Subject: packing line for yarn cones

We sell winding-room equipment to spinning mills. Many still pack by hand, and their sacks leave with uneven weights. We want a semi-automatic yarn cone packing line. People put cones on and offer the empty sack; the line weighs the cones, makes up sacks of equal weight, fills and sews them, and stacks them on a pallet. We expect to sell 30 a year.

A cone weighs about 2 kg and stands 170 mm high, 160 mm across its base and 140 mm across its nose, on a tube with a 34 mm bore at the nose. Fifteen go in a sack, nose up and nose down by turns. We need at least 500 cones an hour, each weighed to 20 g, and sacks of up to 35 kg. The sacks are woven polypropylene, 820 mm wide, perforated, on a roll 200 mm across with a 76 mm core. Pallets are 1,400 mm square and 150 mm high, stacked to 2 m.

The machines must stand within 14.5 by 11 m, under 4.3 m of headroom; the floor beyond the discharge end is free for stacking. Cones should be loaded at 750 to 950 mm. Mills move machines with 2-tonne forklifts, and their air is full of lint. Supply is 400 V three-phase from a 32 A IEC 60309 connector, with 9.3 kW free for the line, and air at 0.7 MPa through G1/2.

Whoever fits the sack works close to moving parts, so those must halt while anyone stands there. Mills fence the rest themselves, and their gates must plug into the stop circuit.

The works price should stay under 120,000 euros. Your builder has the usual sheet-metal, tube, welding, machining, coating and electrical shops, and regular suppliers of castings, mouldings, gears, drives, pneumatics and electronics.

# The design

## What a sack asks of the line

Fifteen cones weigh 15 × 2.08 = 31 kg; I size for 35 kg. Five hundred cones an hour allow 108 s a sack. I fill five rows of three. The pusher needs 2 × 900 mm at 250 mm/s = 7.2 s; with the middle cone's earlier start and the run-in of the next cones a row takes about 11 s. That leaves some 50 s for carrying the full sack off and for tearing off and fitting the next.

## Choosing the route

| Choice | Taken | Rejected, and why |
|---|---|---|
| Equal weights | Weigh each cone, sort into three lanes, hold nine in pockets | Weighing full sacks finds the error too late. Six pockets offer 20 different rows of three; nine offer 84 |
| Filling | Push rows into a lying sack | Lowering cones into a standing sack needs five deep placements |
| Sewing | Head travels across the mouth | A fixed head needs the sack turned and carried past it, which takes floor |
| Stacking | Slewing column with lift and reach | A bought six-axis robot must carry 35 kg plus a 34 kg gripper at 2.5 m; the price aim rules it out |
| Structure | Folded sheet and welded tube | Castings need patterns that 30 lines a year don't repay |

Thirteen belts run at 840 mm, inside the loading band, in an open U.

## From scale to matched row

The weigh belt and its cradle put about 14 kg on a 30 kg load cell. Class C3 has 3,000 steps, so one step is 10 g. Screws 0.5 mm under the cradle catch an overload.

Three air pushers sort the cones. The near lane runs straight onto the buffer belt; a picker with 600 mm strokes serves the other two, gripping inside the tube. Each pocket stands over one cone and draws it off the belt, then returns it when its row is called. Two padded jaws lift and turn every second cone.

## Getting soft sacks closed and lifted

Two blades hold the mouth open, and the cones slide in over a PTFE-coated tongue. The sack then crosses a 95 mm gap, which the sewing head needs. A bar clamps the mouth while the head travels 1,450 mm, far enough for the needle to pass both edges of the 820 mm sack.

At the pickup table, 50 mm rollers stand at 100 mm pitch. Nine tines, 30 mm wide, enter beside them, 10 mm clear of each roller, so nothing has to grip the sack. A stripper holds it while the fork draws out.

## What each axis needs and has

Friction is taken as 0.4 on belts and 0.3 on tines; moving masses are estimates.

| Axis | Needs | Has |
|---|---|---|
| Wide belt | 40 kg × 9.81 × 0.4 × 0.0415 m = 6.5 N m | 15 N m or more |
| Pusher | 31 kg × 9.81 × 0.4 = 120 N | 750 N |
| Picker | 20 kg × 3 m/s² = 60 N | 200 N |
| Turner lift | 34 kg × 9.81 = 330 N | 480 N |
| Sewing traverse | 90 kg × 1 m/s² = 90 N | 750 N |
| Slew | 1,000 kg m² × 1 rad/s² = 1,000 N m | 1,400 N m |
| Lift | (292 − 143) kg × 9.81 = 1,460 N | 1,750 N |
| Reach | 96 kg × 3 m/s² = 290 N | 750 N |
| Wrist | 9 kg m² × 4 rad/s² = 36 N m | 45 N m |
| Fork | 35 kg × 9.81 × 0.3 = 100 N | 480 N |

The lift decides the counterweight: without it, 292 kg needs 2,860 N, more than the drive gives continuously. The weight hangs inside the column on a rope over the top wheel.

## A long arm on a small base

The column is a 250 × 250 × 8 mm tube. About 4.3 kN m on a section modulus of 585,000 mm³ makes 7 MPa; it is chosen for stiffness and for room inside.

The arm is two 50 × 100 × 5 mm tubes. Past the end of their stays they carry 96 kg at 1.73 m and about 1.1 kN m of their own weight: 2.7 kN m / 63,000 mm³ = 43 MPa. Of this, at most 26 MPa comes and goes with the reach, about half of the 50 MPa that weld ends like the stays' bear for two million strokes.

At full reach arm and load tip the base with about 4.8 kN m. The machine's weight resists with 1,200 kg × 9.81 × 0.37 m = 4.4 kN m. So the outriggers are anchored to the floor.

## Pieces for thirty lines a year

| Family | Material | Process and what it asks |
|---|---|---|
| Belt beds, brackets | S235 | Laser and fold; open corners |
| Enclosures, hoods, cabinets | DC01, mostly 1.5 to 2 mm | Laser, fold, weld; separate ends |
| Legs, portal, arm | S235 tube | Sawn square, welded |
| Column, turntable | S355 | Sawn or cut, welded, drilled |
| Rail pads | S235 flat bar | Welded on, then milled from 12 to 10 mm; a shoulder stays beside the master rail |
| Drum shafts | S355 | Turned, key seat milled |
| Pinions | 42CrMo4 | Hobbed, hardened, ground |
| Cone stops, pockets, ram | Stainless 304 | Laser and fold |
| Gripper | 6061 and 6063 | Sawn, cut, welded; light at the arm's end |
| Pads | NBR | Cut from sheet, glued |

Motors, reducers, rails, racks, the slewing ring, cylinders, belts, the sewing head, screens and controls are bought, all but a small interface board. Eight belts and the sack roll use the same type of 0.25 kW geared motor, which keeps price and spares down. The other five belts have drum motors.

## Lint, leads and people

Conveyor bearings and rail blocks are sealed, the guided cylinders have wipers and cabinet air is filtered. Trunk cables run under the beds between six field boxes. Traverse, lift and reach have energy chains. The control limits the slew to 270°, without a hard stop, so its leads rise through the ring in a loop and need no slip ring. An overrun would tear 400 V leads, so limit switches in the stop circuit must halt it before the loop is taut.

Two floor scanners must halt bagger and portal alone; the operator steps back and presses start. Eight stop buttons share the circuit, and two boxes outside the fence take the mill's gates. Their sockets are in series with the buttons, so an empty one holds the circuit open.

## Putting it up and keeping it running

Enclosure bodies and scale are anchored first, and the sorting conveyors are lowered in. Buffer, picker, turner and pusher follow as units, then the bag belt, the portal and the belts behind it. On the palletizer the order is base, ring, column with its weight, arm, gripper. Cabinets, wiring, calibration and teaching come last.

Laced belts change without stripping a bed. For a new rope, the arm goes down, a bar through the column props the weight, and the cap unscrews.

## Check against the brief

| Target | Verdict |
|---|---|
| 500 cones/h | To be tested; it depends on changing sacks in 50 s |
| Weighing to 20 g | To be tested with the belt running; cell step 10 g |
| Sacks of equal weight | Not shown: how closely nine pockets match them has to be worked out from the mill's spread of cone weights |
| Sack roll | Met: cones centre the 76 mm core on a 1,433 mm bar, which takes the 820 mm width; drawn with the roll at 200 mm across |
| 15 cones, 35 kg sack | Drives, arm and column suffice by the figures above; gripper to be tested under load |
| Pallet, 2 m stack | Met for height and reach: tine undersides work from 170 to 2,220 mm, wrist from 1.05 to 2.47 m out; stacking pattern to be tested |
| 14.5 × 11 m, 4.3 m high | Met: 12.85 × 9.92 × 3.83 m standing; the gripper sweeps about 3.4 m round the column, over the free floor |
| Loading at 750–950 mm | Met: 840 mm |
| 2 t a module | Met by estimate: palletizer 1.2 t |
| 9.3 kW | Motor ratings add to 8.6 kW, controls take about 0.7 kW; no reserve, and losses come on top. The control runs the palletizer's axes one by one, which slows stacking but saves 2.65 kW: at 75% efficiency 5.95 / 0.75 + 0.7 = 8.6 kW. The hot knife's heater isn't counted yet and has to be added; input to be tested |
| Mains and air connectors | Met: IEC 60309 inlet for 400 V 32 A, G1/2 union |
| Lint; halting for people | Not met yet: lint can catch fire at the hot knife, and halting is missed at the turner's lift, the slew's ends and the scanners, as said below |
| 120,000 euros | Not costed; served by folded sheet, the common motor type, the built column and hand-fitted sacks |

Four weak spots remain. The turner's lift stalls if air falls below about 0.42 MPa. With the air dumped it sinks with its 34 kg, so it needs a rod lock. The sack crosses the sewing gap only while the PTFE coats stay slippery; their wear has to be tried, to set when the coated pieces are changed. The sewing head trims the mouth with a hot knife, which can light lint: a cold trimmer must replace it, or a shroud with extraction be added, before release. And the fences are the mill's: the line can't run until both gates are plugged in, but it can't tell a gap in a fence.

## Turner and palletizer can still hurt someone

Three needs are missed: the model that follows lacks the slew's limit switches, the turner's rod lock and a circuit of the scanners' own, and all three hold up release. For the slew, the angle at which the switches trip has to be worked out, with how far it runs on while its brake falls in, the slack that the leads need for it, and how hard it may brake before a sack slides off the tines. For the turner, a lock has to be chosen that holds well over 330 N, with its air line and its room under the belt. For the scanners, a safety relay has to be added, with contactors and a dump valve for bagger and portal alone: in series with the buttons they halt the whole line at every sack, and the turner sinks.

The stop circuit is to be tried with each gate socket empty.

design.py (build123d, millimetres) builds the pieces and their assembly, and ends with product, the parts list, where each made piece names the folder of its shop programs. Its other words: bodies: what moves as one, the first standing still; joins: how the copies of a body hold; joints: a tree, each at 0 in the pose drawn; stops: copies that meet at the end of a range; couples: gears, screws, belts and cables; cables: drawn only; order: each copy with the way it comes from, and how far; show: about six seconds of the product at work; stands: false if it is held, hung or bolted down; mounted: what a wall, door or bench holds; yearly: how many are made in a year; spec: the ratings, loads, sizes and flows of such a product; drives: what moves each axis; tools: tool points with their payload. Part 1 of 9:

FILE: design.py
"""Semi-automatic yarn cone packing line: loading belt, weigh station, lanes, picker, buffer, turner, bagger, sewing portal and column palletizer."""

import math
from collections import namedtuple
from contextlib import contextmanager
from functools import cache

from build123d import *


def about(half, middle=0):
    return (middle - half, middle + half)


def grid(us, vs):
    return [(u, v) for u in us for v in vs]


def ring(diameter, count, start=0):
    return [(diameter / 2 * math.cos(a), diameter / 2 * math.sin(a)) for a in (math.radians(start + 360 * k / count) for k in range(count))]


def spaced(first, last, count):
    return [first + (last - first) * k / (count - 1) for k in range(count)]


# Materials and finishes
S235, S355, DC01, C45, CRMO = "mild steel S235", "structural steel S355", "steel DC01", "steel C45", "alloy steel 42CrMo4"
BEARING_STEEL, SS304, AL6061, AL6063, POM, PC, NBR, FR4 = "bearing steel 100Cr6", "stainless steel 304", "aluminium 6061-T6", "aluminium 6063-T6", "acetal (POM)", "PC", "rubber NBR", "FR4"
WHITE, GREY, BLACK, SILVER = "#f1f3f1 paint", "#6c6f78 paint", "#29292b paint", "#c3c6c6 paint"
ZINC, STAINLESS, ANODISED, BLACKENED, BELTING, PTFE = "zinc steel", "stainless steel", "aluminium", "blackened steel", "#47484b plastic", "#6a6c70 paint"

# Ways, and the sizes that all modules share. The main run lies along x at y = 0.
RIGHT, LEFT, BACK, FRONT, UP, DOWN = (1, 0, 0), (-1, 0, 0), (0, 1, 0), (0, -1, 0), (0, 0, 1), (0, 0, -1)
WAY = {"x": RIGHT, "y": BACK, "z": UP}
SIDES = (-1, 1)
THROUGH = (-4000, 4000)
CLEAR = {3: 3.4, 4: 4.5, 5: 5.5, 6: 6.6, 8: 9, 10: 11, 12: 13.5, 16: 17.5}  # ISO 273, medium
PITCH = {3: 0.5, 4: 0.7, 5: 0.8, 6: 1, 8: 1.25, 10: 1.5, 12: 1.75, 16: 2, 22: 1.5}
TAP_DRILL = {4: 3.3, 5: 4.2, 6: 5, 8: 6.8, 10: 8.5, 12: 10.2}
CAP_HEAD = {3: 5.5, 4: 7, 5: 8.5, 6: 10, 8: 13, 10: 16, 12: 18, 16: 24}  # ISO 4762
BUTTON_HEAD = {4: (7.6, 2.2), 5: (9.5, 2.75), 6: (10.5, 3.3), 8: (14, 4.4)}  # ISO 7380
SOCKET = {3: 2.5, 4: 3, 5: 4, 6: 5, 8: 6, 10: 8, 12: 10, 16: 14}
NUT_H = {8: 6.8, 12: 10.8}  # ISO 4032
WASHER = {8: (8.4, 24, 2), 10: (10.5, 20, 2), 16: (17, 30, 3)}  # ISO 7089; M8 is the large ISO 7093
KEY = {20: (6, 3.5, 2.8), 32: (10, 5, 3.3)}  # DIN 6885: width, depth in the shaft, depth in the hub
KEY_LENGTH, LEAD_IN = {20: 25, 32: 40}, 0.8
RIVET_NUT, NUT_GRIP = {4: (6.1, 10), 6: (9, 13), 8: (11, 16)}, 4  # hole and length as set; the thickest wall that takes one
SPACER_DEPTH = {3: 7, 6: 14, 8: 18}  # the thread in a hexagon spacer
GROMMET_WALL, GROMMET_DEPTH, EARTH_STUD_H, EARTH_THREAD = 2, 4, 16, 10
SKIN, BEND_R = 1.5, 3  # covers, and the inside radius of all light bends
BRACKET_T, BRACKET_R = 6, 8
PLATE_T, DRIVE_T, EAR_T = 8, 10, 3
SMALL_GROMMET, LARGE_GROMMET, SHORT_SLOT, LONG_SLOT = (30, 30), (60, 60), (170, 70), (270, 80)  # openings for cables and air
ANCHOR_HOLE = CLEAR[16]  # M16 floor anchors

# Belt conveyors. Each has x along its flow from the tail, and z from the floor.
BELT_Z, BELT_T, BELT_MARGIN = 840, 3, 50
BED_Z, BED_T, BED_R, SKIRT_Z = BELT_Z - BELT_T, 3, 5, 700
NARROW, DOUBLE, WIDE = 320, 650, 860
LANE = 160  # the two lanes of a double bed, from its middle
ROLLER_D, ROLLER_WALL, ROLLER_X, ROLLER_MARGIN, TAKE_UP = 80, 2, 45, 30, 30
ROLLER_Z = BED_Z - ROLLER_D / 2
AXLE_D, AXLE_COLLAR, AXLE_THREAD, BEARING_6202, STATOR_L = 15, 22, 20, (35, 11), 180
JACK_X, JACK_IN, JACK_LUG, JACK_FOOT, JACK_L, BED_EARTH = 64, 13, (25, 30), (-80, 30), 40, (40, 720)  # the bolts that tension a belt and set its track
LONG_TAIL, LONG_JACK_L = 85, 80  # a long bed with a drum motor takes up its belt at the tail, by 50
AXLE_FLATS, FLATS_L = 14, 2.5  # a drum motor's flats lie in slots of the skirts and take its torque
SNUB_D, SNUB_X = 50, 58
SNUB_Z = BED_Z - ROLLER_D - BELT_T - SNUB_D / 2
DRUM_Z, DRUM_WALL, DRUM_MARGIN, DISC_T, DISC_SET = 610, 5, 48, 6, 5
DRIVE_DROP, DRIVE_TOP, DRIVE_LUG = 40, 812, (40, 25)  # two bolts jack a centre drive down its slots
NIP_Z, NIP_SCREW_Z = (548, 748), 640  # the guards round drum and snubs end 6 under the returning belt
SHAFT_D, SHAFT_OVER = 20, 40
PULLEY_D, PULLEY_CENTRES, PULLEY_GAP, PULLEY_W, PULLEY_HUB = 62.3, 200, 3, 25, 12  # HTD 8M, 25 teeth, belt 600 x 20
KEY_OUT, MOTOR_SLIDE = PULLEY_GAP + 17, 8
GUARD_W, GUARD_Z, GUARD_SPACER = 250, (275, 697), 45
GUARD_SCREWS, DRIVE_HALF = [(-90, -280), (90, 50)], GUARD_W / 2 - 3  # from the drum
BEARING_H, BEARING_FLANGE, BEARING_BOLTS, COLLAR_Z = 33, 11, [(-45, 0), (45, 0)], 28.5  # UCFL204
MOTOR_FRAME, MOTOR_LENGTH, MOTOR_PILOT, TERMINAL_BOX = 104, 245, 50, (-180, -110)
MOTOR_HOLES = ("z", (0, -16), 8, grid(about(42), about(42)))
BELT_TORQUE, BELT_RPM = 30, 70  # 0.25 kW at 20:1: 0.29 m/s
DRUM_MOTOR = {NARROW: (5, 10), DOUBLE: (15, 30), WIDE: (15, 30)}  # N m rated and peak
LEG, LEG_WALL, LEG_Z, LEG_SCREWS_Z, RAIL_Z = 40, 4, (70, 820), (725, 795), 210
UNDER_Z = SKIRT_Z - 5  # the top of what passes under a bed
FOOT_D, FOOT_STEM, FOOT_PLATE_T = 60, (20, 110), 20
GUIDE_D, GUIDE_Z, GUIDE_INSET, POST_STUD = 12, 900, 18, 12
GUIDE_HEAD, GUIDE_SCREW_Z, POST_INSET = 11, 15, 200  # half the clamp's width; its screw over the rod; the first post from the rod's end
CLOSE_GUIDE = 94  # after the turner the rods stand 8 off a cone, and keep a turned one upright on its nose
TRANSFER_T, TRANSFER_W, TRANSFER_SCREWS = 2, 59, grid([-17], about(142))  # fills the hollow between main and row belt, 1 under them
HANGER_T, HANGER_Z, HANGER_HOLE_Z = 4, (610, 745), 655
BRACKET_SCREWS = grid(about(45), (725, 770))
BOX_W, BOX_D, BOX_Z, BOX_SCREWS, BOX_GLANDS = 200, 80, (580, SKIRT_Z), grid(about(75), [720]), grid((0, -40, -80, 80, 40), (660, 640, 620, 600))
EYE_PLUG_Z, CONE_TRAVEL = 23, 600
STOP_BOX, STOP_BOX_Z = (64, 60), (620, 780)  # width and depth
SCANNER_W, SCANNER_H, SCANNER_SCREWS = 110, 120, grid(about(42), [0])
CONE_D, CONE_H, CONE_TUBE = (160, 140), 170, (68, 38)  # tube 5 deg 57 min

# Stations along the line
LOAD_X, LOAD_Y = -5940, 4495
WEIGH_Y = LOAD_Y - LANE
NEAR_X, FAR_X = -9720, -10510
LANES_Y = WEIGH_Y - NARROW / 2 - 5
SCALE_X, SORTER_X = -9195, -9550
SORTER_PUSHERS = (NEAR_X, FAR_X + LANE, FAR_X - LANE)
BUFFER_BELT_X, FEED_BELT_X, MAIN_BELT_X, ROW_BELT_X = -10200, -6220, -4320, -415
POCKETS_X = spaced(-8865, -6105, 9)
TABLE_LEGS = (POCKETS_X[1], POCKETS_X[6])
TURNER_X, TURNER_UPRIGHT = -4190, 170
BAG_X, BAG_BELT_Y, BRIDGE_BELT_Y, SEW_BELT_Y, SACK_BELT_Y = 85, 165, 1685, 2420, 3940
HOOD_1_Y, HOOD_2_Y = 290, 5950

# length, width, leg frames, centre drive, guide rods (y, from, to, posts), the (x, side) of brackets, field boxes and stop boxes, and the x of the tail roller
Bed = namedtuple("Bed", "length width legs drive guides brackets eyes boxes stops tail", defaults=(None, (), (), (), (), (), ROLLER_X))
NARROW_GUIDE, DOUBLE_GUIDE, WIDE_GUIDE = (width / 2 - GUIDE_INSET for width in (NARROW, DOUBLE, WIDE))
both = lambda y, *rod: [(-y, *rod), (y, *rod)]
LOAD_BED = Bed(3250, DOUBLE, (135, 3040), 300, both(DOUBLE_GUIDE, 0, 2800, 3), [(2700, -1)], [(3130, 1)])
SCALE_BED = Bed(350, NARROW, (175,))
SORTER_BED = Bed(1300, NARROW, (480, 960), brackets=[(SORTER_X - x, -1) for x in SORTER_PUSHERS], eyes=[(SORTER_X - x - 85, -1) for x in SORTER_PUSHERS])
NEAR_BED = Bed(3995, NARROW, (570, 3040), 2840, [(-NARROW_GUIDE, 200, 3800, 4), (NARROW_GUIDE, 480, 4080, 4)], eyes=[(3760, -1)],
    boxes=[(890, -1), (2450, -1)])  # cones roll round the inner rod's end
FAR_BED = Bed(3700, DOUBLE, (570, 2900), None, both(DOUBLE_GUIDE, 0, 3600, 4), grid([3560], SIDES), grid([3590], SIDES), tail=LONG_TAIL)
BUFFER_BED = Bed(3975, NARROW, (480, 850, *(x - BUFFER_BELT_X for x in TABLE_LEGS)), 660, eyes=[(1150, -1), *((x - BUFFER_BELT_X, 1) for x in POCKETS_X[:-1])])
FEED_BED = Bed(1895, NARROW, (260, 1405), 1220, both(NARROW_GUIDE, 380, 1880, 2), eyes=[(POCKETS_X[-1] - FEED_BELT_X, 1)], boxes=[(300, -1)])
MAIN_BED = Bed(3900, NARROW, (TURNER_X + TURNER_UPRIGHT - MAIN_BELT_X, 3760), 3575, both(CLOSE_GUIDE, 290, 4090, 4), eyes=[(215, 1)], stops=[(2150, 1)])
ROW_BED = Bed(1145, NARROW, (140, 960), 810, eyes=[(120, -1)])
BAG_BED = Bed(1515, WIDE, (245, 1350), 1170, both(WIDE_GUIDE, 400, 1500, 2), grid((HOOD_1_Y - BAG_BELT_Y, 330), SIDES), [(1440, 1)], [(695, 1)])
SEW_BED = BAG_BED._replace(brackets=(), eyes=[(85, 1)])  # the belts stop when the last row of cones clears this eye
BRIDGE_BED = Bed(340, WIDE, ())
SACK_BED = Bed(3465, WIDE, (250, 1700, 3280), None, both(WIDE_GUIDE, 330, 3130, 4), grid([HOOD_2_Y - SACK_BELT_Y], SIDES), [(3330, 1)], [(3100, 1)], [(660, -1)], LONG_TAIL)
MAIN_HANGERS = (1690, 2630)
MAIN_CONES = (-3700, -3140, -2800, -2420, -2100, -1780, -1420, -1080)
LOAD_CONES = (-8300, -8030, -7740, -7470, -7150, -6830, -6490)

# Guided air cylinders, bore 32: the face of the body is z = 0 and its mounting side is -y
CYL_W, CYL_H, CYL_EXTRA, CYL_PLATE, CYL_RODS = 112, 48, 60, (3, 15), 39
CYL_PLATE_HOLES = [(-22, 0), (22, 0)]
SHORT, MEDIUM, LONG = 100, 200, 350  # strokes
CYL_FORCE, CYL_SPEED = 480, 250  # at 0.6 MPa; regulators hold those that touch yarn or open the sack to 120 N
SHELF_Z, SHELF_W, SHELF_LOW = BELT_Z + 5, 130, 710  # side brackets
PADDLE_T = 10

# Enclosures: x, y, height of the seam between body and hood, top
Box3 = namedtuple("Box3", "x y seam top")
STATION_A = Box3((-10170, -9040), (3660, 5350), 1100, 1820)
STATION_B = Box3((-11070, -9900), (-340, 940), 1060, 1750)
CORNER_R, CORNER_PLATE, TAB_T, TAB_INSET = 40, 110, 4, 90
A_SILL, A_FRONT, A_RIGHT, A_LEFT = 630, (-10060, -9110), (3780, 5290), (4110, 4560)
B_RIGHT, B_BACK, B_SILL = (-175, 845), about(DOUBLE / 2 + 20, FAR_X), 690
B_HATCH = [((-10465, -10115), (560, 835)), ((-10595, -10115), (535, 600))]
LARGE_SCREEN, SMALL_SCREEN, TINY_SCREEN = (430, 320), (230, 155), (140, 128)
A_SCREEN, A_START, B_SCREEN = (4100, 1540), (4440, 1500), (595, 1570)  # y, z
SCREEN_RIM, BEZEL_T, SCREEN_DEPTH, BUTTON_DEPTH = 16, 9, 35, 45
STATION_EARTH = (400, 150)  # from the left wall, z
STOP_HOLE, STOP_Z, STOP_INSET = 22.5, 1300, 200  # stop buttons, on the far sides

# Scale
CRADLE_R, CRADLE_Z, CELL_Z, CELL_W, CELL_PADS, OVERLOAD_Y = 10, 685, 641, 36, (45, 62), 110
STAND, STAND_WALL = 60, 4
PLOUGH_TOP, PLOUGH = 1000, [(2630, -DOUBLE / 2), (2830, -DOUBLE / 2), (3245, 35)]
DIVIDER_D, DIVIDER_WALL, DIVIDER_Z, DIVIDER_FOOT = 30, 2, 880, (-42, -14)
DIVIDER_SCREWS = grid([-25], about(26))
LANE_STOP_X, LANE_STOP_Z, LANE_EYE = 3705, (848, 925), (FAR_BED.eyes[0][0], BED_Z + EYE_PLUG_Z)
NEST_HALF, NEST_FLAT, NEST_ANGLE = 135, 10, math.radians(30)  # a V that centres the foremost cone under the picker
NEST_CONE_X = round(LANE_STOP_X - BED_T + NEST_FLAT * math.tan(NEST_ANGLE) - CONE_D[0] / 2 / math.cos(NEST_ANGLE))

# Picker in enclosure B
GANTRY_X, GANTRY_Y, GANTRY_Z = (-10990, -9975), 300, 1650
MODULE_L, MODULE_W, MODULE_H, MODULE_TOP, MODULE_STROKE, MODULE_CARRIAGE = 860, 80, 60, 75, 600, 160
MODULE_HOLES, MODULE_BOLTS = grid(about(25), about(60)), grid([0], about(330))
MODULE_PLUG = (MODULE_W / 2 + 130, MODULE_H / 2, 30 - MODULE_L / 2)
PICK_X, PICK_Y, PICK_OFFSET = FAR_X + LANE, LANES_Y - NEST_CONE_X, 100
MODULE_X = FAR_X - LANE - PICK_OFFSET + MODULE_STROKE / 2
CROSS_Z = GANTRY_Z - MODULE_TOP - 10
PICK_Z, JAW_TRAVEL, GRIPPER_H = 1238, 8, 70

# Buffer table
DECK_X, DECK_Y, DECK_LIP = (-8990, -5940), (-900, -NARROW / 2 - 6), 50
POCKET_Y, POCKET_W, POCKET_Z = (-450, -250), 110, (BELT_Z + 6, 1028)
POCKET_T, POCKET_LIP, POCKET_HOSE = 4, 40, (110, -800)  # pockets under the slots
TABLE_LEG_Y, TABLE_RAIL_Y, TABLE_PROP_Z = -615, (-880, -330), 450
COVER_X, COVER_Y, COVER_Z, COVER_T, COVER_R, COVER_SPACER = (-9010, -5930), (-1025, -290), 885, 2, 20, 200
COVER_TOP = BELT_Z + COVER_SPACER + COVER_T
COVER_SLOT = (590, 70, -690)  # length, width, y
COVER_POSTS = grid([POCKETS_X[0] + 172, POCKETS_X[4] + 172, POCKETS_X[8] - 172], (-860, -340))
STRINGERS_Y, TABLE_LEG_SCREWS = (-525, -250), (125, 733)
FENCE_X, FENCE_Z = (-9150, -6290), (770, 900)
FENCE_SCREWS = grid(spaced(FENCE_X[0] + 100, FENCE_X[1] - 100, 4), [800])

# Turner, from the middle of its pads
TURNER_SIDE, TURNER_POSTS, TURNER_POST_Y, TURNER_TUBE = ((-210, 200), (130, 420)), (-75, 105), (-370, 180), 30
TURNER_CYL_Z, TURNER_BEAM_T, TURNER_ARM_Y, TURNER_ARM_W, TURNER_Z = 430, 10, 342, 150, 925
TURNER_JAW_Z = TURNER_CYL_Z + CYL_PLATE[1] + TURNER_BEAM_T + CYL_H / 2
TURNER_JAW_Y = TURNER_ARM_Y - CYL_PLATE[1] - SHORT
ROTARY_H, ROTARY_TABLE, PAD_SPACER, PAD, PAD_T, PAD_PLATE_T = 70, 10, 74, 110, 20, 3
PAD_SPACER_D = 50
JAW_RAIL, JAW_BLOCK_Y, JAW_TONGUE, JAW_FOOT = (170, 365), 312, 40, (62, 275)  # a size 25 guide under the beam takes each jaw's 54 N m; its foot's width and inner edge
ROTARY_HOLES, ROTARY_TABLE_HOLES = ("z", (0, 14), 8, grid(about(45), about(22))), [(-15, 0), (15, 0)]

# Pusher cabinet
PUSHER_X, PUSHER_W, PUSHER_Y, PUSHER_TOP, PUSHER_SEAM, PUSHER_SILL = 20, 570, (-1370, -212), 940, -870, 830
PUSHER_LOW, PUSHER_NOSE, PUSHER_LEGS_Y, PUSHER_SCREEN_Z = 16, -165, (-1230, -670), 440
PUSHER_STOP, PUSHER_CABLES_Z = (-1290, 700), 560
STRIP = (1000, 150, -725)  # length, width, y
# The ram and its two cylinders. The ram's overhang is 130 N m; the saddle runs on two ball rails, which are rated 1100 N m in pitch
RODLESS_Z, RODLESS_L, RODLESS_H, RODLESS_TOP, RODLESS_STROKE, RODLESS_Y = 800, 1130, 48, 62, 900, -785
RODLESS_HOLES, RODLESS_BOLTS, RODLESS_RAIL, SADDLE_W = grid(about(60), about(80)), grid(about(25), about(520)), (60, (14, 34)), 160
RAM_T, RAM_W, RAM_Y, WING, WING_Z, WING_T = 4, 170, (-1335, -200), 235, (852, 930), 5
WING_TIE_Y, RAM_HOSE, DECK_HOSE = -1200, (-1150, RODLESS_Z + RODLESS_TOP + RAM_T + CYL_H / 2 + 6), (180, -660)
ROW_STOP_X, ROW_STOP_T, ROW_STOP_FOOT, ROW_STOP_Z = 675, 4, (118, 150), (852, 905)  # three cones stand before it, in the middle of the ram
ROW_STOP_SCREWS = grid((ROW_STOP_X + 22, ROW_STOP_X + 52), about(sum(ROW_STOP_FOOT) / 2))
# The cones slide from the row belt over a tongue that reaches into the sack; its lower lip lies under the tongue
TONGUE_T, TONGUE_HALF, TONGUE_ROOT, TONGUE_RAMP, TONGUE_TIP, TONGUE_UNDER = 2.5, 215, (113, 150), (160, 220), 555, BELT_Z + 3
TONGUE_SCREWS = grid((130, 165), [sum(ROW_STOP_FOOT) / 2])  # the row stop's screws hold its other end

# Hoods
HOOD_T, HOOD_R = 2, 20
HOOD_1, HOOD_2 = (600, (-125, 90), (1145, 1265)), (630, (-150, 150), (1040, 1290))  # half width, along the belt, z
HOOD_POST, HOOD_TUBE, HOOD_TUBE_OUT = (-30, 165), 50, 100
BLADE_X, BLADE_Z, BLADE_T, BLADE_LEAN = (-50, 265), (TONGUE_UNDER, 1030), 4, 15
BLADE_SPACERS = (150, 25)  # right and left: the mouth opens to 655 about the middle of the ram, and draws an 820 sack taut
SACK_PAD_Z, SACK_PAD = 920, (40, CYL_PLATE[1] + 1)  # each open blade presses the sack 1 into a rubber pad
HOOD_BUTTONS = {"bag stop": (-365, 1190), "bag start": (-285, 1190)}  # on the hood's far face, where the operator stands
FINGER_Y, FINGER_T = 265, 3

# Profile rails, racks and servo drives of the sewing traverse and the palletizer
# rail width and height, block width, height and length, spacing of the block's holes, their thread, the rail's screw and its pitch
Guide = namedtuple("Guide", "rail rail_h width height length holes thread screw pitch")
HG15, HG25, HG30 = Guide(15, 15, 34, 28, 61, 26, 4, 4, 60), Guide(23, 22, 48, 40, 84, 35, 6, 6, 60), Guide(28, 26, 60, 45, 98, 40, 8, 8, 80)
RAIL_SEAT = {HG15: 9.7, HG25: 13, HG30: 16}  # what the rail's screw passes through
# module, teeth, face width, bore, hub
Pinion = namedtuple("Pinion", "module teeth face bore hub")
SMALL_PINION, LARGE_PINION = Pinion(2, 30, 22, 20, 40), Pinion(3, 26, 28, 32, 56)
PINION_HUB, PINION_GAP, BACKLASH = 12, 3, 0.1  # backlash in modules
# flange, pilot, bolt circle, thread, shaft diameter and length, key, reducer and motor length, motor frame
Servo = namedtuple("Servo", "flange pilot circle thread shaft length key reducer motor frame")
SMALL_SERVO, LARGE_SERVO, SERVO_FLANGE_T = Servo(100, 80, 115, 6, 20, 49, 32, 110, 165, 80), Servo(165, 110, 200, 8, 32, 58, 36, 130, 210, 130), 20
CARRIAGE_T, RACK_PITCH = 12, 125
# Rails and racks lie on pads that are milled after welding; a shoulder sets the rail straight
RAIL_PAD_T, PAD_STOCK, SHOULDER_W = 10, 12, 5
# Each servo slide has its working stroke, then a limit switch, then a buffer of cellular polyurethane
BUFFER_D, BUFFER_L, BUFFER_H, LUG_T, LIMIT_D, LIMIT_H = 50, 40, 50, 20, 18, 36
# Round energy chains carry the leads of traverse, lift and reach. A bracket's hole is so far from its foot
CHAIN_D, CHAIN_R, CHAIN_BRACKET_T, CHAIN_BRACKET_W, CHAIN_REACH, TROUGH_T = 30, 100, 6, 40, (25, 80), 2.5
PRESSURE_ANGLE = math.radians(20)

# Portal
PORTAL_X, PORTAL_Y, PORTAL_TOP, BAND_Z, PORTAL_T = (-965, 1520), (1908, 2472), 1460, 1225, 2
PILLARS, BAND_LIP = (-660, 1400), 60
BASE_W, BASE_H, BASE_WALL = 80, 60, 4
BASE_X = (PORTAL_X[0] + 12, PORTAL_X[1] - 12)
FRONT_Y, REAR_Y = PORTAL_Y[0] + PORTAL_T + BASE_W / 2, PORTAL_Y[1] - PORTAL_T - BASE_W / 2
REAR_POST = 60
REAR_POST_Y = PORTAL_Y[1] - PORTAL_T - REAR_POST / 2
FRONT_POSTS, REAR_POSTS, POST_TOP, BAND_SCREW_Z = (-600, 875), (-740, 810), 1440, 1340
TIE_X, TIE_Y = 410, 3600
BAND_SLOTS, PILLAR_HATCH, HATCH_LAP = grid((295, 460), [1415]), ((2035, 2195), (105, 245)), 25
PILLAR_HATCH_SCREWS = grid((PILLAR_HATCH[0][0] + 12, PILLAR_HATCH[0][1] - 12), [sum(PILLAR_HATCH[1]) / 2])
PORTAL_CABLES, PORTAL_EARTH_X = (70, 160), -200  # from the edge, z

# The bridge belt hangs on two straps from the bag bed; x along that bed. A nose and a deck leave a gap for the sewing head
STRAP_T, STRAP_Z, BAG_STRAP_X, BRIDGE_STRAP_X = 4, (725, 775), (1395, 1495), (130, 230)
BRIDGE_WEB, BRIDGE_NOSE = BRIDGE_BELT_Y - BAG_BELT_Y + BRIDGE_BED.length + STRAP_T, 2000
ANVIL_DECK_Y, ANVIL_DECK_HALF, ANVIL_RAMP = (2260, SEW_BELT_Y - 5), 520, (30, 15)  # nose and deck are coated with PTFE: at a friction of 0.12 the belts draw a sack across

# Roll of sack fabric
ROLL_X, ROLL_Y, ROLL_Z, ROLL_D, ROLL_CORE = (-10, 810), 2045, 1140, 200, 76
ROLL_BAR, ROLL_WALL, ROLL_PLATE_SCREWS, ROLL_PLATE_TOP = 30, 3, about(30), 144
CHUCK_FLANGE, CHUCK_BOLTS, CHUCK_D, CHUCK_NECK, CHUCK_L, CHUCK_SEAT = (90, 12), grid(about(35), about(35)), 80, 45, 82, 22
ROLL_PLATES = (FRONT_POSTS[0] - BASE_W / 2, FRONT_POSTS[1] + BASE_W / 2)  # their faces on the posts
ROLL_BAR_X = (ROLL_PLATES[0] + CHUCK_L - CHUCK_SEAT + 1, ROLL_PLATES[1] - CHUCK_L + CHUCK_SEAT - 1)
CHUCK_LOCK = (-ROLL_BAR / 2 - 3, 24)  # the screw that shuts the seat over the bar, and its head's seat from the middle
ROLL_CONE = (30, 12, 84)  # length, depth in the core, large diameter
ROLL_CONE_BORE, ROLL_CONE_LEAD = 37.8, (3, 4)  # the bore passes the bar's corners

# Mouth clamp
CLAMP_X, CLAMP_Y, ANVIL_Z, CLAMP_PAD_T = (-810, 880), REAR_POST_Y - REAR_POST / 2 - BASE_W / 2, BELT_Z - 2, 12
CLAMP_Z, CLAMP_STROKE, ANVIL_TOP = ANVIL_Z + CLAMP_PAD_T, MEDIUM - 5, ANVIL_Z - STRAP_T
CLAMP_CYL_Y, CLAMP_CYL_Z = REAR_POST_Y - REAR_POST / 2 - PLATE_T - CYL_H / 2, CLAMP_Z + BASE_H + CYL_PLATE[1] + CLAMP_STROKE
CLAMP_BEAM_Y = CLAMP_CYL_Y - 18

# Sewing traverse
SEW_X, SEW_TRAVEL, SEW_OVER, SEW_HALF, SEW_BLOCKS = 1110, 1450, 20, 190, 120
TRACK_W, TRACK_WALL = 100, 6
TRACKS_Y, RAILS_Y, TRAVERSE_PITCH_Y = (2090, 2255), (2075, 2265), 2122
TRAVERSE_RAIL, TRAVERSE_PAD_X = (SEW_X - SEW_TRAVEL - 205, SEW_X + 205), (-630, 1400)
TRAVERSE_PADS_Y, TRAVERSE_Z = ((2055, 2125), (2235, 2295)), BASE_H + RAIL_PAD_T
TRAVERSE_LIMITS = grid((SEW_X - SEW_TRAVEL - SEW_HALF - 15, SEW_X + SEW_HALF + 15), [2113])
TROUGH_X, TROUGH_Y, TROUGH_Z = (-680, 1400), (TRACKS_Y[1] + TRACK_W / 2, REAR_Y - BASE_W / 2), (10, 50)  # between the rear track and the sill
STAND_CHAIN_X, TRAVERSE_CHAIN = 10 - SEW_HALF - CHAIN_BRACKET_T / 2, (2345, TROUGH_Z[0] + TROUGH_T + CHAIN_REACH[0])  # the moving end; y and z of the fixed run
TRAVERSE_CHAIN_X = SEW_X + STAND_CHAIN_X - SEW_TRAVEL / 2
TRAVERSE_TEETH, TRAVERSE_MESH = 248, 240  # the pinion stands in this gap
TRAVERSE_RACK_X = SEW_X - TRAVERSE_MESH * math.pi * SMALL_PINION.module
SEW_PLATE_Z, SEW_Y, SEW_TOP, SEW_WALL = TRAVERSE_Z + HG25.height, (2035, 2300), 680, 4
SEW_PINION_Y = TRAVERSE_PITCH_Y + SMALL_PINION.module * SMALL_PINION.teeth / 2
HEAD_X, HEAD_BOLTS, HANDWHEEL = (-165, 5), grid((-135, -25), (2085, 2255)), (-80, 762)  # the bought head
# A knife before the neck trims both plies to one edge, 45 from the seam. So the sack's lower hem may stop anywhere from y = 2055 to 2165; the eye stops it at 2120
NECK_Y, NEEDLE_Y, THROAT_TOP, INFEED_L = (2170, 2205), 2250, 895, 50
STAND_DOOR, STAND_DOOR_SCREWS = ((-100, 135), (200, 605)), [(90, 592), (-55, 213)]
STAND_EARTH = (-120, 360)  # x and z, inside the stand
HEAD_CABLE, POLE, POLE_XY, POLE_TOP = (60, 2110), 30, (75, 2195), 1515
SPOOLS, SPOOL_D, SPOOL_H, SPOOL_PIN, SPOOL_PIN_D = [(-45, 2170), (185, 2300)], 255, 195, 420, 16

# Pickup table at the end of the sack belt, x along the flow. Five rows of cones, 800 long, stand on it against the stop, in the middle of the fork
PICKUP_Y, PICKUP_PITCH, PICKUP_ROLLERS, PICKUP_Z = SACK_BELT_Y + SACK_BED.length + 10, 100, 9, BELT_Z - 5 - SNUB_D / 2
PICKUP_XS = [55 + PICKUP_PITCH * k for k in range(PICKUP_ROLLERS)]
PICKUP_L, PICKUP_LOW, PICKUP_LEGS, PICKUP_SCREWS_Z, PICKUP_NOTCH = 1000, 560, (70, 860), (585, 630), (44, 790)
SACK_STOP_X, SACK_STOP_T, PICKUP_STOP_Z, PICKUP_TOP, PICKUP_EYE_X = 925, 4, (700, 940), PICKUP_Z + 18, 838
PICKUP_STOP_SCREWS = grid([SACK_STOP_X + 40], (720, 790))

# Palletizer, from its slewing axis; the arm points to -x
SLEW_AT = (1350, 7920)
FRAME_X, FRAME_Y, FRAME_W, FRAME_Z, FRAME_WALL = 280, 430, 100, (54, 254), 8
OUTRIGGER_T, OUTRIGGER_FEET, OUTRIGGER_Y, OUTRIGGER_ANCHORS = 20, (-370, -165, 165, 370), 515, (-265, 265)
TABLE_T = 20
RING_Z = FRAME_Z[1] + TABLE_T
RING_TEETH, RING_H, RING_OUTER_BOLTS, RING_INNER_BOLTS = 160, 56, ring(425, 12, 15), ring(322, 8, 22.5)
TURN_Z, TURN_X, TURN_Y = RING_Z + RING_H, (-335, 420), 230
SLEW_MOTOR_X = LARGE_PINION.module * (RING_TEETH + LARGE_PINION.teeth) / 2
# Half of the guard round ring and pinion, 5 off the ring's teeth and 4 over the base; its hole passes the grease gun
GEAR_GUARD, GEAR_GUARD_T, GEAR_GUARD_Z, GREASE_HOLE = [(335, 0), (335, 60), (250, 60), (250, 104), (104, 250), (-104, 250), (-250, 104), (-250, 0)], 2, (RING_Z + 4, TURN_Z), 11
CABLE_HOLE = (65, 0)
COLUMN, COLUMN_WALL, COLUMN_X, COLUMN_TOP, CAP_T = 250, 8, -135, 3570, 10
FLANGE_Z = TURN_Z + TABLE_T
COLUMN_Z = FLANGE_Z + TABLE_T
COLUMN_BOLTS = grid((-290, -165, -40), about(178))
PAD_X, PAD_Z, PAD_W = COLUMN_X - COLUMN / 2 - RAIL_PAD_T, (380, 3470), 200
PAD_JOINT, PAD_RIB = 1920, 16  # the pad is two bars, each faced in one set-up, and held for it by screws through a wide shoulder
LIFT_TRAVEL, LIFT_RAILS_Y, LIFT_PLATE_Z, LIFT_PLATE_T, LIFT_BLOCKS_Z = (-1330, 780), 85, (1830, 2560), 15, (1900, 2490)  # the last 30 at each end are overtravel
LIFT_RAIL, LIFT_LIMITS = (LIFT_PLATE_Z[0] + LIFT_TRAVEL[0] - 25, LIFT_PLATE_Z[1] + LIFT_TRAVEL[1] + 25), grid((510, 3330), [-35])
# Arm and counterweight bring 150 J at full speed: 14 kN on a buffer, with the blocks still on their rails
LIFT_BUFFER, LIFT_BUFFER_Y, LIFT_BUFFER_H, LIFT_LUG, STRIKE_T, STRIKE_Y = (63, 50), 40, 38, (50, 60, 70), 10, (13, 68)
LIFT_FACE = PAD_X - HG30.height - LIFT_PLATE_T
LIFT_PITCH_Y, LIFT_PINION_Z, LIFT_TEETH, LIFT_MESH = -23, 2330, 239, 149
LIFT_PINION_Y = LIFT_PITCH_Y + LARGE_PINION.module * LARGE_PINION.teeth / 2
LIFT_RACK_Z = LIFT_PINION_Z - LIFT_MESH * math.pi * LARGE_PINION.module
WHEEL_X, WHEEL_Z, WHEEL_D, WHEEL_W, ROPE_R, ROPE_D, EAR_Y = -190, 3715, 220, 24, 105, 8, 22
BEARING_6204, SPACER_D, AXLE_FIT, SEAT_FIT = (20, 47, 14), 27, 0.01, -0.02  # k5 and N7
WHEEL_HOLE, WHEEL_HOLES, WHEEL_SHOULDER, SPACER_BORE = 40, ring(135, 6), 41, BEARING_6204[0] + 0.2
CIRCLIP, CIRCLIP_GROOVE = (41, 1.75), (49.5, 1.85)  # DIN 472 47: bore and thickness; diameter and width
ROPE_GROOVE = (ROPE_D + 1, 2 * ROPE_R - ROPE_D)  # width, diameter of its floor
WEIGHT, WEIGHT_TOP, SHOE_T, SHOE_SCREWS = (120, 200, 750), 2150, 15, grid([0], about(65))
SHOE_GAP, SHOE_ARM, SHOE_SLOT, SHOE_TOE = 4, (6, 15, 81), 4, 20  # the body's room in the bore; an arm's width, root and tip
CAP_TAB, CAP_SCREWS = (120, 40), grid(about(40), [COLUMN_TOP - 22])  # inside the back and the right wall
LIFT_CHAIN_Y, LIFT_CHAIN_X, LIFT_CHAIN_Z = COLUMN / 2 + CHAIN_REACH[0], (-35, PAD_X - HG30.height + CHAIN_REACH[1]), (1645, 1920)  # its fixed and its moving end
ROPE_LUG_T, TERMINAL_L, TERMINAL_STUD = 15, 90, 28

# Arm
ARM_TIP, ARM_Y, ARM_W, ARM_H, ARM_WALL, ARM_Z = -2810, 125, 50, 100, 5, 2085
ARM_SIDE, STAY_T = ARM_Y + ARM_W / 2, 6
ARM_COVER_Z, ARM_COVER_TOP, ARM_COVER_R = 2075, (2410, 2550), 20
ARM_COVER_X = (ARM_TIP - 5, LIFT_FACE - 3)
ARM_SLOPE = math.atan2(ARM_COVER_TOP[1] - ARM_COVER_TOP[0], ARM_COVER_X[1] - ARM_COVER_X[0])
ARM_COVER_SCREWS = grid((-2600, -1550, -500), [2108])
# Under the cover: reach rails and rack
WRIST_X, REACH_TRAVEL, REACH_HALF, REACH_BLOCKS, REACH_RAILS_Y = -1100, (-80, 1400), 230, 170, 120  # the last 30 at each end are overtravel
REACH_ENDS = (WRIST_X - REACH_TRAVEL[1] - REACH_HALF, WRIST_X - REACH_TRAVEL[0] + REACH_HALF)  # where the carriage meets its buffers
REACH_RAIL, REACH_LIMITS = (REACH_ENDS[0] - 15, REACH_ENDS[1] + 15), grid((REACH_ENDS[0] + 15, REACH_ENDS[1] - 15), [-85])
REACH_PAD_X, REACH_PADS_Y, REACH_Z = (REACH_ENDS[0] - BUFFER_L - LUG_T, REACH_ENDS[1] + BUFFER_L + LUG_T + 5), ((-135, -75), (70, 140)), ARM_Z + RAIL_PAD_T
REACH_PITCH_Y, REACH_MOTOR_X, REACH_TEETH, REACH_MESH = 72, 180, 252, 20
REACH_PINION_Y = REACH_PITCH_Y - SMALL_PINION.module * SMALL_PINION.teeth / 2
REACH_RACK_X = WRIST_X + REACH_MOTOR_X + REACH_MESH * math.pi * SMALL_PINION.module
CARRIAGE_Z = REACH_Z + HG25.height

# Float and wrist, from the wrist's axis
FLOAT, FLOAT_X, FLOAT_Y, FLOAT_D, BUSH_D, BUSH_FLANGE, BUSH_L, BUSH_BOLTS = 100, 95, 42, 25, 40, (62, 8), 112, ring(51, 4, 45)  # LMF25L
FLOAT_SHAFTS = grid(about(FLOAT_X), about(FLOAT_Y))  # four bushes bear 165 N m of tilt; the drawn-back fork puts 85 N m on them
WRIST_Z, WRIST_PILOT, WRIST_BOLTS, OUTPUT_BOLTS, HUB_Z = 1885, 80, grid(about(46), about(46)), ring(50, 6), 1870
FLOAT_SENSOR, SENSOR_Z, CARRIAGE_HOSE, HUB_HOSE, ARM_HOLE = (FLOAT_X, 0), (-45, BUSH_FLANGE[1] - 2), (200, -45), (100, 125), (137, 2220)
ARM_EARTH, CARRIAGE_EARTH = (ARM_HOLE[0] - 10, 2160), (150, -76)
FLOAT_TOP = CARRIAGE_Z + CARRIAGE_T + BUSH_FLANGE[1]
WRIST_TOP = CARRIAGE_Z - FLOAT + 135
# The reach's chain lies in a trough over the near rail, and bends up to an angle on the carriage
REACH_TROUGH_X, REACH_TROUGH_Y, REACH_TROUGH_SCREWS = (-2560, -480), (-ARM_SIDE, -ARM_Y + ARM_W / 2), grid((-2500, -1450, -520), [2240])
REACH_CHAIN, CHAIN_ANGLE_X, CHAIN_ANGLE_SCREWS = ((-ARM_Y, ARM_HOLE[1]), (-76, 2395)), -10, grid([22], about(10, -76))  # y and z of its fixed and its moving run
REACH_CHAIN_X = WRIST_X + CHAIN_ANGLE_X - sum(REACH_TRAVEL) / 2

# Gripper, from the wrist's axis
BEAM_X, BEAM_Y, BEAM_W, BEAM_H, BEAM_WALL, HUB_T = (-830, 510), 170, 40, 60, 4, 12
BEAM_Z = HUB_Z - HUB_T - BEAM_H
FORK_STROKE, FORK_RAIL, FORK_BLOCKS, FORK_PLATE_X, FORK_PLATE_T = 550, (-815, -72), (-225, -110), (-262, -75), 12
FORK_PAD_W, FORK_RAIL_Z = 25, BEAM_Z - RAIL_PAD_T
FORK_PLATE_Z = FORK_RAIL_Z - HG15.height - FORK_PLATE_T
FORK_POST, FORK_POST_X, FORK_POST_Y = 40, -168, 150
TINE, TINE_Z, TINE_TIP, TINES_Y = (30, 20), 1470, 480, spaced(*about((PICKUP_ROLLERS - 1) * PICKUP_PITCH / 2), PICKUP_ROLLERS)
TINE_BEVEL, STRIPPER_X, STRIPPER_T, STRIPPER_LOW = 45, -60, 6, 1500
FORK_CYL, FORK_CYL_Z, FORK_LUG_X, FORK_CYL_BOLTS = 45, BEAM_Z + BEAM_H / 2, -200, grid(about(16), about(16))
FORK_CYL_X = (BEAM_X[1] - BEAM_W - FORK_STROKE - 80, BEAM_X[1] - BEAM_W)

# Cabinets. In each, x runs across the door
CABINET_T, PANEL_T, PANEL_DEPTH, DOOR_LIP, DOOR_BAR = 2, 4, 22, 18, (30, 4)
LINE_CABINET_X, LINE_CABINET_Y, LINE_CABINET_Z = (-8190, -7060), (-570, -200), (RAIL_Z + LEG / 2, 740)
LINE_CABINET_SCREWS, LINE_LOCKS = (LINE_CABINET_X[0] + 60, LINE_CABINET_X[1] - 60), grid([-7600], (300, 550))
LINE_PANEL, LINE_SLOTS, LINE_EARTH = (1080, 480), grid(about(300, sum(LINE_CABINET_X) / 2), [LINE_CABINET_Y[1] - 80]), (-7760, 330)
TOWER_X, TOWER_Y, TOWER_TOP, TOWER_SEAM, TOWER_FLOOR_T = (2, 412), (-170, 190), 2130, 900, 4
TOWER_HOLE = (TOWER_Y[1] - 40, TOWER_TOP - 80)
TOWER_FLOOR_SCREWS = grid((190, 375), about(135))
TOWER_SCREEN, TOWER_BARS = (195, 1895), (420, 860, 940, 1500, 2040)
TOWER_LOCKS = grid([TOWER_X[1] - 80], TOWER_BARS)
TOWER_PANEL, TOWER_PANEL_Z, TOWER_EARTH = (350, 1040), 1470, (100, 1700)
LINE_PANEL_EARTH, TOWER_PANEL_EARTH = (-280, -190), (30, 310)
FILTER, MAT_DEPTH, LINE_FILTERS, TOWER_FILTERS = (150, 150), 15, grid([-470], (320, 640)), grid([10], (550, 1950))  # y and z of each cabinet's fan and outlet
CATCH_Y, CATCHES_Z, CATCH_T = TOWER_Y[0] + 45, (420, 630, 830), 6
SKIRT_X, SKIRT_TOP = -250, 435
EAR, INLET, INLET_AT, ISOLATOR_AT, AIR_INLET_AT = 14, (90, 90), (-490, 620), (-380, 620), (-480, 440)
DEVICES = {"Main switch": (72, 90, 75), "Contactor": (45, 80, 90), "Safety relay": (45, 100, 115), "Power supply": (60, 125, 125), "Controller": (150, 100, 80),
           "Breakers": (108, 90, 75), "Feed breaker": (72, 90, 75), "Control breaker": (36, 90, 75), "Terminal strip": (82, 60, 70), "Earth bar": (62, 40, 70),
           "Starter bank": (320, 100, 115), "Servo drive": (60, 160, 160), "Large servo drive": (85, 180, 180), "Valve island": (220, 80, 70), "Fork valve": (44, 110,
               70), "Air unit": (110, 150, 70)}
LINE_DEVICES = [("Main switch", -490, 120), ("Contactor", -415, 120), ("Contactor", -360, 120), ("Safety relay", -305, 120), ("Power supply", -240, 120), ("Controller", -120, 120),
                ("Feed breaker", 0, 120), ("Starter bank", 205, 120), ("Control breaker", 20, -100),
                *(("Servo drive", x, -100) for x in (-500, -430, -360)), ("Earth bar", -280, -100), ("Valve island", -115, -100), ("Air unit", 100, -100), ("Breakers", 217,
                    -100), ("Terminal strip", 320, -100)]
LINE_BOARDS = [(465, 120), (465, -100)]
TOWER_DEVICES = [("Main switch", -120, -420), ("Contactor", -35, -420), ("Contactor", 25, -420), ("Safety relay", 80, -420), ("Fork valve", 140, -420),
    ("Large servo drive", -110, -180), ("Large servo drive", -5, -180),
                 ("Breakers", 110, -180), ("Control breaker", 110, 10), ("Earth bar", 30, 180),
                 ("Servo drive", -120, 180), ("Servo drive", -40, 180), ("Power supply", 100, 180), ("Controller", -80, 430)]
TOWER_BOARDS = [(90, 430)]
G_HALF = (20.955, 1.814)  # ISO 228 G1/2
BOARD, BOARD_T, BOARD_HOLES, BOARD_SPACER = (110, 80), 1.6, grid(about(50), about(35)), 10


# ---------------------------------------------------------------- Features


def lifted(axis, level, points):
    """Points of a sketch across an axis, in space. A sketch's two coordinates are the other axes, in the order x, y, z."""
    return [{"x": (level, u, v), "y": (u, level, v), "z": (u, v, level)}[axis] for u, v in points]


def across(axis, level):
    return {"x": Plane.YZ.offset(level), "y": Plane.XZ.offset(-level), "z": Plane.XY.offset(level)}[axis]


def prism(axis, span, sketch, mode=Mode.ADD):
    extrude(across(axis, min(span)) * sketch, amount=abs(span[1] - span[0]), dir=WAY[axis], mode=mode)


def panel(axis, span, us, vs, radius=0, mode=Mode.ADD):
    """A rectangle with rounded corners, extruded along an axis."""
    with BuildSketch() as outline:
        with Locations((sum(us) / 2, sum(vs) / 2)):
            Rectangle(abs(us[1] - us[0]), abs(vs[1] - vs[0]))
        if radius:
            fillet(outline.vertices(), radius)
    prism(axis, span, outline.sketch, mode)


def window(axis, span, us, vs, radius=0):
    panel(axis, span, us, vs, radius, Mode.SUBTRACT)


def shape(axis, span, corners, radius=0, mode=Mode.ADD):
    with BuildSketch() as outline:
        turning = sum(a[0] * b[1] - a[1] * b[0] for a, b in zip(corners, [*corners[1:], corners[0]]))
        Polygon(*(corners if turning > 0 else corners[::-1]), align=None)
        if radius:
            fillet(outline.vertices(), radius)
    prism(axis, span, outline.sketch, mode)


def boss(axis, span, d, points=((0, 0),), mode=Mode.ADD):
    with BuildSketch() as circles:
        with Locations(*points):
            Circle(d / 2)
    prism(axis, span, circles.sketch, mode)


def drill(axis, span, d, points=((0, 0),)):
    if points:
        boss(axis, span, d, points, Mode.SUBTRACT)


def blind_thread(axis, span, d, points=((0, 0),)):
    """A tapped hole from span[0] to span[1], with its core hole three pitches deeper."""
    drill(axis, span, d, points)
    drill(axis, (span[1], span[1] + math.copysign(3 * PITCH[d], span[1] - span[0])), TAP_DRILL[d], points)


def slots(axis, span, length, width, points, angle=0, mode=Mode.SUBTRACT):
    with BuildSketch() as outline:
        with Locations(*points):
            SlotOverall(length, width, rotation=angle)
    prism(axis, span, outline.sketch, mode)


def opening(axis, span, size, points, angle=0, mode=Mode.SUBTRACT):
    """A round hole, or a slot if it is longer than wide."""
    length, width = size
    if length > width:
        slots(axis, span, length, width, points, angle, mode)
    else:
        boss(axis, span, width, points, mode)


def hexagon(axis, span, flats, mode=Mode.ADD):
    with BuildSketch() as outline:
        RegularPolygon(flats / 2, 6, major_radius=False)
    prism(axis, span, outline.sketch, mode)


def tube(axis, span, u, v, wall):
    """A hollow section with outside corners of twice its wall."""
    with BuildSketch() as section:
        RectangleRounded(u, v, 2 * wall)
        RectangleRounded(u - 2 * wall, v - 2 * wall, wall, mode=Mode.SUBTRACT)
    prism(axis, span, section.sketch)


def fold(axis, span, path, t, radius=BEND_R):
    """Bent sheet: one face follows the path, and the metal lies to its left."""
    points = [Vector(p) for p in path]
    ways = [(b - a).normalized() for a, b in zip(points, points[1:])]
    normals = [Vector(-w.Y, w.X) for w in ways]
    mitres = [normals[0], *((a + b) / (1 + a.dot(b)) for a, b in zip(normals, normals[1:])), normals[-1]]
    others = [p + m * t for p, m in zip(points, mitres)]
    with BuildSketch() as section:
        Polygon(*points, *reversed(others), align=None)
        for k in range(1, len(points) - 1):
            outer, inner = (points[k], others[k]) if ways[k - 1].cross(ways[k]).Z > 0 else (others[k], points[k])
            fillet(section.vertices().sort_by_distance(outer)[0], radius + t)
            fillet(section.vertices().sort_by_distance(inner)[0], radius)
    prism(axis, span, section.sketch)


def tray(length, width, depth, t):
    """A face on z = 0 with four flanges turned up, and open corners."""
    x, y, corner = length / 2, width / 2, BEND_R + t + 0.5
    fold("x", about(x - corner), [(-y, depth), (-y, 0), (y, 0), (y, depth)], t)
    fold("y", about(y - corner), [(-x, depth), (-x, 0), (x, 0), (x, depth)], t)


def turned(profile):
    """Revolves (radius, z) corners about z."""
    with BuildSketch(Plane.XZ) as section:
        Polygon(*profile, align=None)
    revolve(section.sketch, Axis.Z)


def keyseat(d, z):
    """The seat of a parallel key on the +x side of a shaft along z."""
    width, depth, _ = KEY[d]
    slots("x", (d / 2 - depth, d), KEY_LENGTH[d], width, [(0, z)], 90)


def keyway(d):
    width, _, depth = KEY[d]
    window("z", THROUGH, (0, d / 2 + depth), about(width / 2))


def nuts(d, way, points):
    """Seats of rivet nuts, whose heads lie flush at these points and face that way."""
    return [(d, aim(point, way)) for point in points]


def nut_holes(seats):
    for size in {d for d, _ in seats}:
        with Locations(*(place for d, place in seats if d == size)):
            Cylinder(RIVET_NUT[size][0] / 2, NUT_GRIP, align=(Align.CENTER, Align.CENTER, Align.MAX), mode=Mode.SUBTRACT)


def belt_loop(axis, span, wheels, t):
    """An endless belt, anticlockwise round wheels (u, v, radius); it passes a wheel of negative radius with its outer face."""
    def outline(grown):
        circles = [(Vector(u, v), r + grown if r > 0 else r - t + grown) for u, v, r in wheels]
        strands = []
        for (a, ra), (b, rb) in zip(circles, [*circles[1:], circles[0]]):
            way = (b - a).normalized().rotate(Axis.Z, math.degrees(math.asin((ra - rb) / (b - a).length)))
            side = Vector(way.Y, -way.X)
            strands.append((a + side * ra, b + side * rb, way))
        with BuildSketch() as face:
            with BuildLine():
                for (start, end, way), after in zip(strands, [*strands[1:], strands[0]]):
                    Line(start, end)
                    TangentArc(end, after[0], tangent=way)
            make_face()
        return face.sketch
    prism(axis, span, outline(t))
    prism(axis, span, outline(0), Mode.SUBTRACT)


# ---------------------------------------------------------------- Standard parts


@cache
def make_screw(d, length):
    with BuildPart() as p:
        boss("z", (-length, 0), d)
        boss("z", (0, d), CAP_HEAD[d])
        hexagon("z", (0.45 * d, d), SOCKET[d], Mode.SUBTRACT)
    return p.part


@cache
def make_button_screw(d, length):
    head, height = BUTTON_HEAD[d]
    with BuildPart() as p:
        turned([(0, -length), (d / 2, -length), (d / 2, 0), (head / 2, 0), (head / 2, 0.3 * height), (0.22 * head, height), (0, height)])
        hexagon("z", (0.4 * height, height), SOCKET[d] - 1, Mode.SUBTRACT)
    return p.part


@cache
def make_bolt(d, length):
    with BuildPart() as p:
        boss("z", (-length, 0), d)
        hexagon("z", (0, 0.66 * d), CAP_HEAD[d])
    return p.part

@cache
def make_nut(d=8):
    with BuildPart() as p:
        hexagon("z", (0, NUT_H[d]), CAP_HEAD[d])
        drill("z", THROUGH, d)
    return p.part


def rivet_nut_threads(d):
    return threads("z", (-NUT_GRIP, -RIVET_NUT[d][1]), d)


@cache
def make_rivet_nut(d):
    outside, length = RIVET_NUT[d]
    with BuildPart() as p:
        boss("z", (-length, 0), outside)  # without its flared head and the bulge behind the wall
        drill("z", (-NUT_GRIP, 0), CLEAR[d])
        drill("z", THROUGH, d)
    return p.part


def spacer_threads(d, length, stud):
    return threads("z", (0, -stud), d, male=True) + threads("z", (length, length - SPACER_DEPTH[d]), d)


@cache
def make_spacer(d, length, stud, flats):
    with BuildPart() as p:
        hexagon("z", (0, length), flats)
        boss("z", (-stud, 0), d)
        drill("z", (length - SPACER_DEPTH[d], length), d)
    return p.part


@cache
def make_grommet(length, width):
    """Lines an opening in a sheet whose face is z = 0."""
    with BuildPart() as p:
        opening("z", (-GROMMET_DEPTH, 0), (length, width), [(0, 0)], mode=Mode.ADD)
        opening("z", (0, GROMMET_WALL), (length + 6, width + 6), [(0, 0)], mode=Mode.ADD)
        opening("z", THROUGH, (length - 2 * GROMMET_WALL, width - 2 * GROMMET_WALL), [(0, 0)])
    return p.part


@cache
def make_earth_stud(thread=0):
    with BuildPart() as p:
        boss("z", (0, 4), 30)  # its face is masked from the coat
        boss("z", (-thread, EARTH_STUD_H), 6)
        hexagon("z", (0, 12), 10)
        slots("z", (5, 7), 28, 12, [(0, 0)], 0, Mode.ADD)
        boss("z", (7, EARTH_STUD_H), 5, grid(about(10), [0]))
    return p.part


@cache
def make_set_screw(d, length):
    with BuildPart() as p:
        boss("z", (-length, 0), d)
        hexagon("z", (-d / 2, 0), d / 2, Mode.SUBTRACT)
    return p.part


@cache
def make_washer(d):
    bore, outside, thickness = WASHER[d]
    with BuildPart() as p:
        boss("z", (0, thickness), outside)
        drill("z", THROUGH, bore)
    return p.part


@cache
def make_key(d):
    width, depth, hub = KEY[d]
    with BuildPart() as p:
        slots("x", (d / 2 - depth, d / 2 + hub - 0.3), KEY_LENGTH[d], width, [(0, 0)], 90, Mode.ADD)
    return p.part


# ---------------------------------------------------------------- Conveyors


def is_close(guide):
    return abs(guide[0]) == CLOSE_GUIDE


def posts_of(guide):
    """Close rods hang on brackets, and reach on over the next belt."""
    y, start, end, count = guide
    if is_close(guide):
        y, end = math.copysign(NARROW_GUIDE, y), end - POST_INSET
    return [(x, y) for x in spaced(start + POST_INSET, end - POST_INSET, count)]


def bed_nuts(bed):
    half = bed.width / 2
    seats = nuts(6, UP, lifted("z", BED_Z, [post for guide in bed.guides for post in posts_of(guide)] + [(x, side * (half - GUIDE_INSET)) for x, side in bed.eyes]))
    for fittings, pattern in ((bed.brackets, BRACKET_SCREWS), (bed.boxes, BOX_SCREWS), (bed.stops, BRACKET_SCREWS)):
        for x, side in fittings:
            seats += nuts(6, (0, side, 0), [(x + u, side * half, z) for u, z in pattern])
    return seats


def bed_features(bed):
    half, mouth = bed.width / 2, ROLLER_X + ROLLER_D / 2 + 7
    fold("x", (0, bed.length), [(half, SKIRT_Z), (half, BED_Z), (-half, BED_Z), (-half, SKIRT_Z)], BED_T, BED_R)
    window("z", THROUGH, (-mouth, mouth + bed.tail - ROLLER_X + TAKE_UP / 2), about(half - ROLLER_MARGIN + 5), 5)
    window("z", THROUGH, about(mouth, bed.length), about(half - ROLLER_MARGIN + 5), 5)
    slots("y", THROUGH, TAKE_UP + bed.tail - ROLLER_X, CLEAR[8], [((ROLLER_X + bed.tail) / 2, ROLLER_Z)])
    drill("y", THROUGH, CLEAR[8], grid(bed.legs, LEG_SCREWS_Z))
    if bed.drive:
        drill("y", THROUGH, CLEAR[8], [(bed.length - ROLLER_X, ROLLER_Z), *grid(about(SNUB_X, bed.drive), [SNUB_Z])])
    else:
        window("y", THROUGH, about(ROLLER_X + AXLE_COLLAR / 2, bed.length), about(AXLE_FLATS / 2 + 0.1, ROLLER_Z), 2)
    nut_holes(bed_nuts(bed))


@cache
def make_loading_bed():
    with BuildPart() as p:
        bed_features(LOAD_BED)
    return p.part


@cache
def make_scale_bed():
    with BuildPart() as p:
        bed_features(SCALE_BED)
    return p.part


@cache
def make_sorter_bed():
    with BuildPart() as p:
        bed_features(SORTER_BED)
        nut_holes(divider_nuts())
    return p.part


@cache
def make_near_lane_bed():
    with BuildPart() as p:
        bed_features(NEAR_BED)
    return p.part


@cache
def make_far_lane_bed():
    with BuildPart() as p:
        bed_features(FAR_BED)
    return p.part


@cache
def make_buffer_bed():
    with BuildPart() as p:
        bed_features(BUFFER_BED)
        nut_holes(fence_nuts())
    return p.part


@cache
def make_feed_bed():
    with BuildPart() as p:
        bed_features(FEED_BED)
    return p.part


@cache
def make_main_bed():
    with BuildPart() as p:
        bed_features(MAIN_BED)
        nut_holes(transfer_nuts())
    return p.part


@cache
def make_row_bed():
    with BuildPart() as p:
        bed_features(ROW_BED)
        nut_holes(row_stop_nuts())
    return p.part


@cache
def make_bag_bed():
    with BuildPart() as p:
        bed_features(BAG_BED)
        nut_holes(strap_nuts(BAG_STRAP_X))
    return p.part


@cache
def make_sewing_bed():
    with BuildPart() as p:
        bed_features(SEW_BED)
    return p.part


@cache
def make_bridge_bed():
    with BuildPart() as p:
        bed_features(BRIDGE_BED)
        nut_holes(strap_nuts(BRIDGE_STRAP_X))
    return p.part


@cache
def make_sack_bed():
    with BuildPart() as p:
        bed_features(SACK_BED)
    return p.part


@cache
def make_jack_lug():
    """Stands inside a skirt at x = 0, with y up; its long foot spreads the belt's pull over the thin sheet."""
    (width, height), (low, high) = JACK_LUG, JACK_FOOT
    with BuildPart() as p:
        shape("z", (0, PLATE_T), [(0, low), (PLATE_T, low), (width, -height / 2), (width, height / 2), (PLATE_T, high), (0, high)])
        drill("z", THROUGH, 8, [(JACK_IN, 0)])
    return p.part


def make_belt(bed):
    tail, head = ((x, ROLLER_Z, ROLLER_D / 2) for x in (bed.tail, bed.length - ROLLER_X))
    loop = [(bed.drive - SNUB_X, SNUB_Z, -SNUB_D / 2), (bed.drive, DRUM_Z, ROLLER_D / 2), (bed.drive + SNUB_X, SNUB_Z, -SNUB_D / 2)] if bed.drive else []
    with BuildPart() as p:
        belt_loop("y", about(bed.width / 2 - BELT_MARGIN), [tail, *loop, head], BELT_T)
    return p.part


def axle_half(width, snub=False):
    return width / 2 - BED_T - DRIVE_T * snub


def axle_threads(width, snub=False, flats=0):
    half = axle_half(width, snub)
    return [hole for s in SIDES for hole in threads("z", (s * (half + flats), s * (half - AXLE_THREAD)), 8)]


@cache
def make_axle(width, snub=False, motor=0):
    """The dead shaft of a bought roller, along z; in a motor roller of that diameter it carries the motor and its gears."""
    half, shell = axle_half(width, snub), width / 2 - ROLLER_MARGIN
    with BuildPart() as p:
        boss("z", about(half), AXLE_D)
        if motor:
            boss("z", about(STATOR_L / 2, shell - STATOR_L / 2 - 30), motor - 12)
        for s in SIDES:
            boss("z", (s * shell, s * half), AXLE_COLLAR)
            boss("z", (s * (shell - BEARING_6202[1]), s * shell), BEARING_6202[0])
            if motor == ROLLER_D:
                boss("z", (s * half, s * (half + FLATS_L)), AXLE_COLLAR)
                for side in SIDES:
                    window("z", (s * half, s * width), about(AXLE_COLLAR), (side * AXLE_FLATS / 2, side * AXLE_COLLAR))
            drill("z", (s * width, s * (half - AXLE_THREAD)), 8)
    return p.part
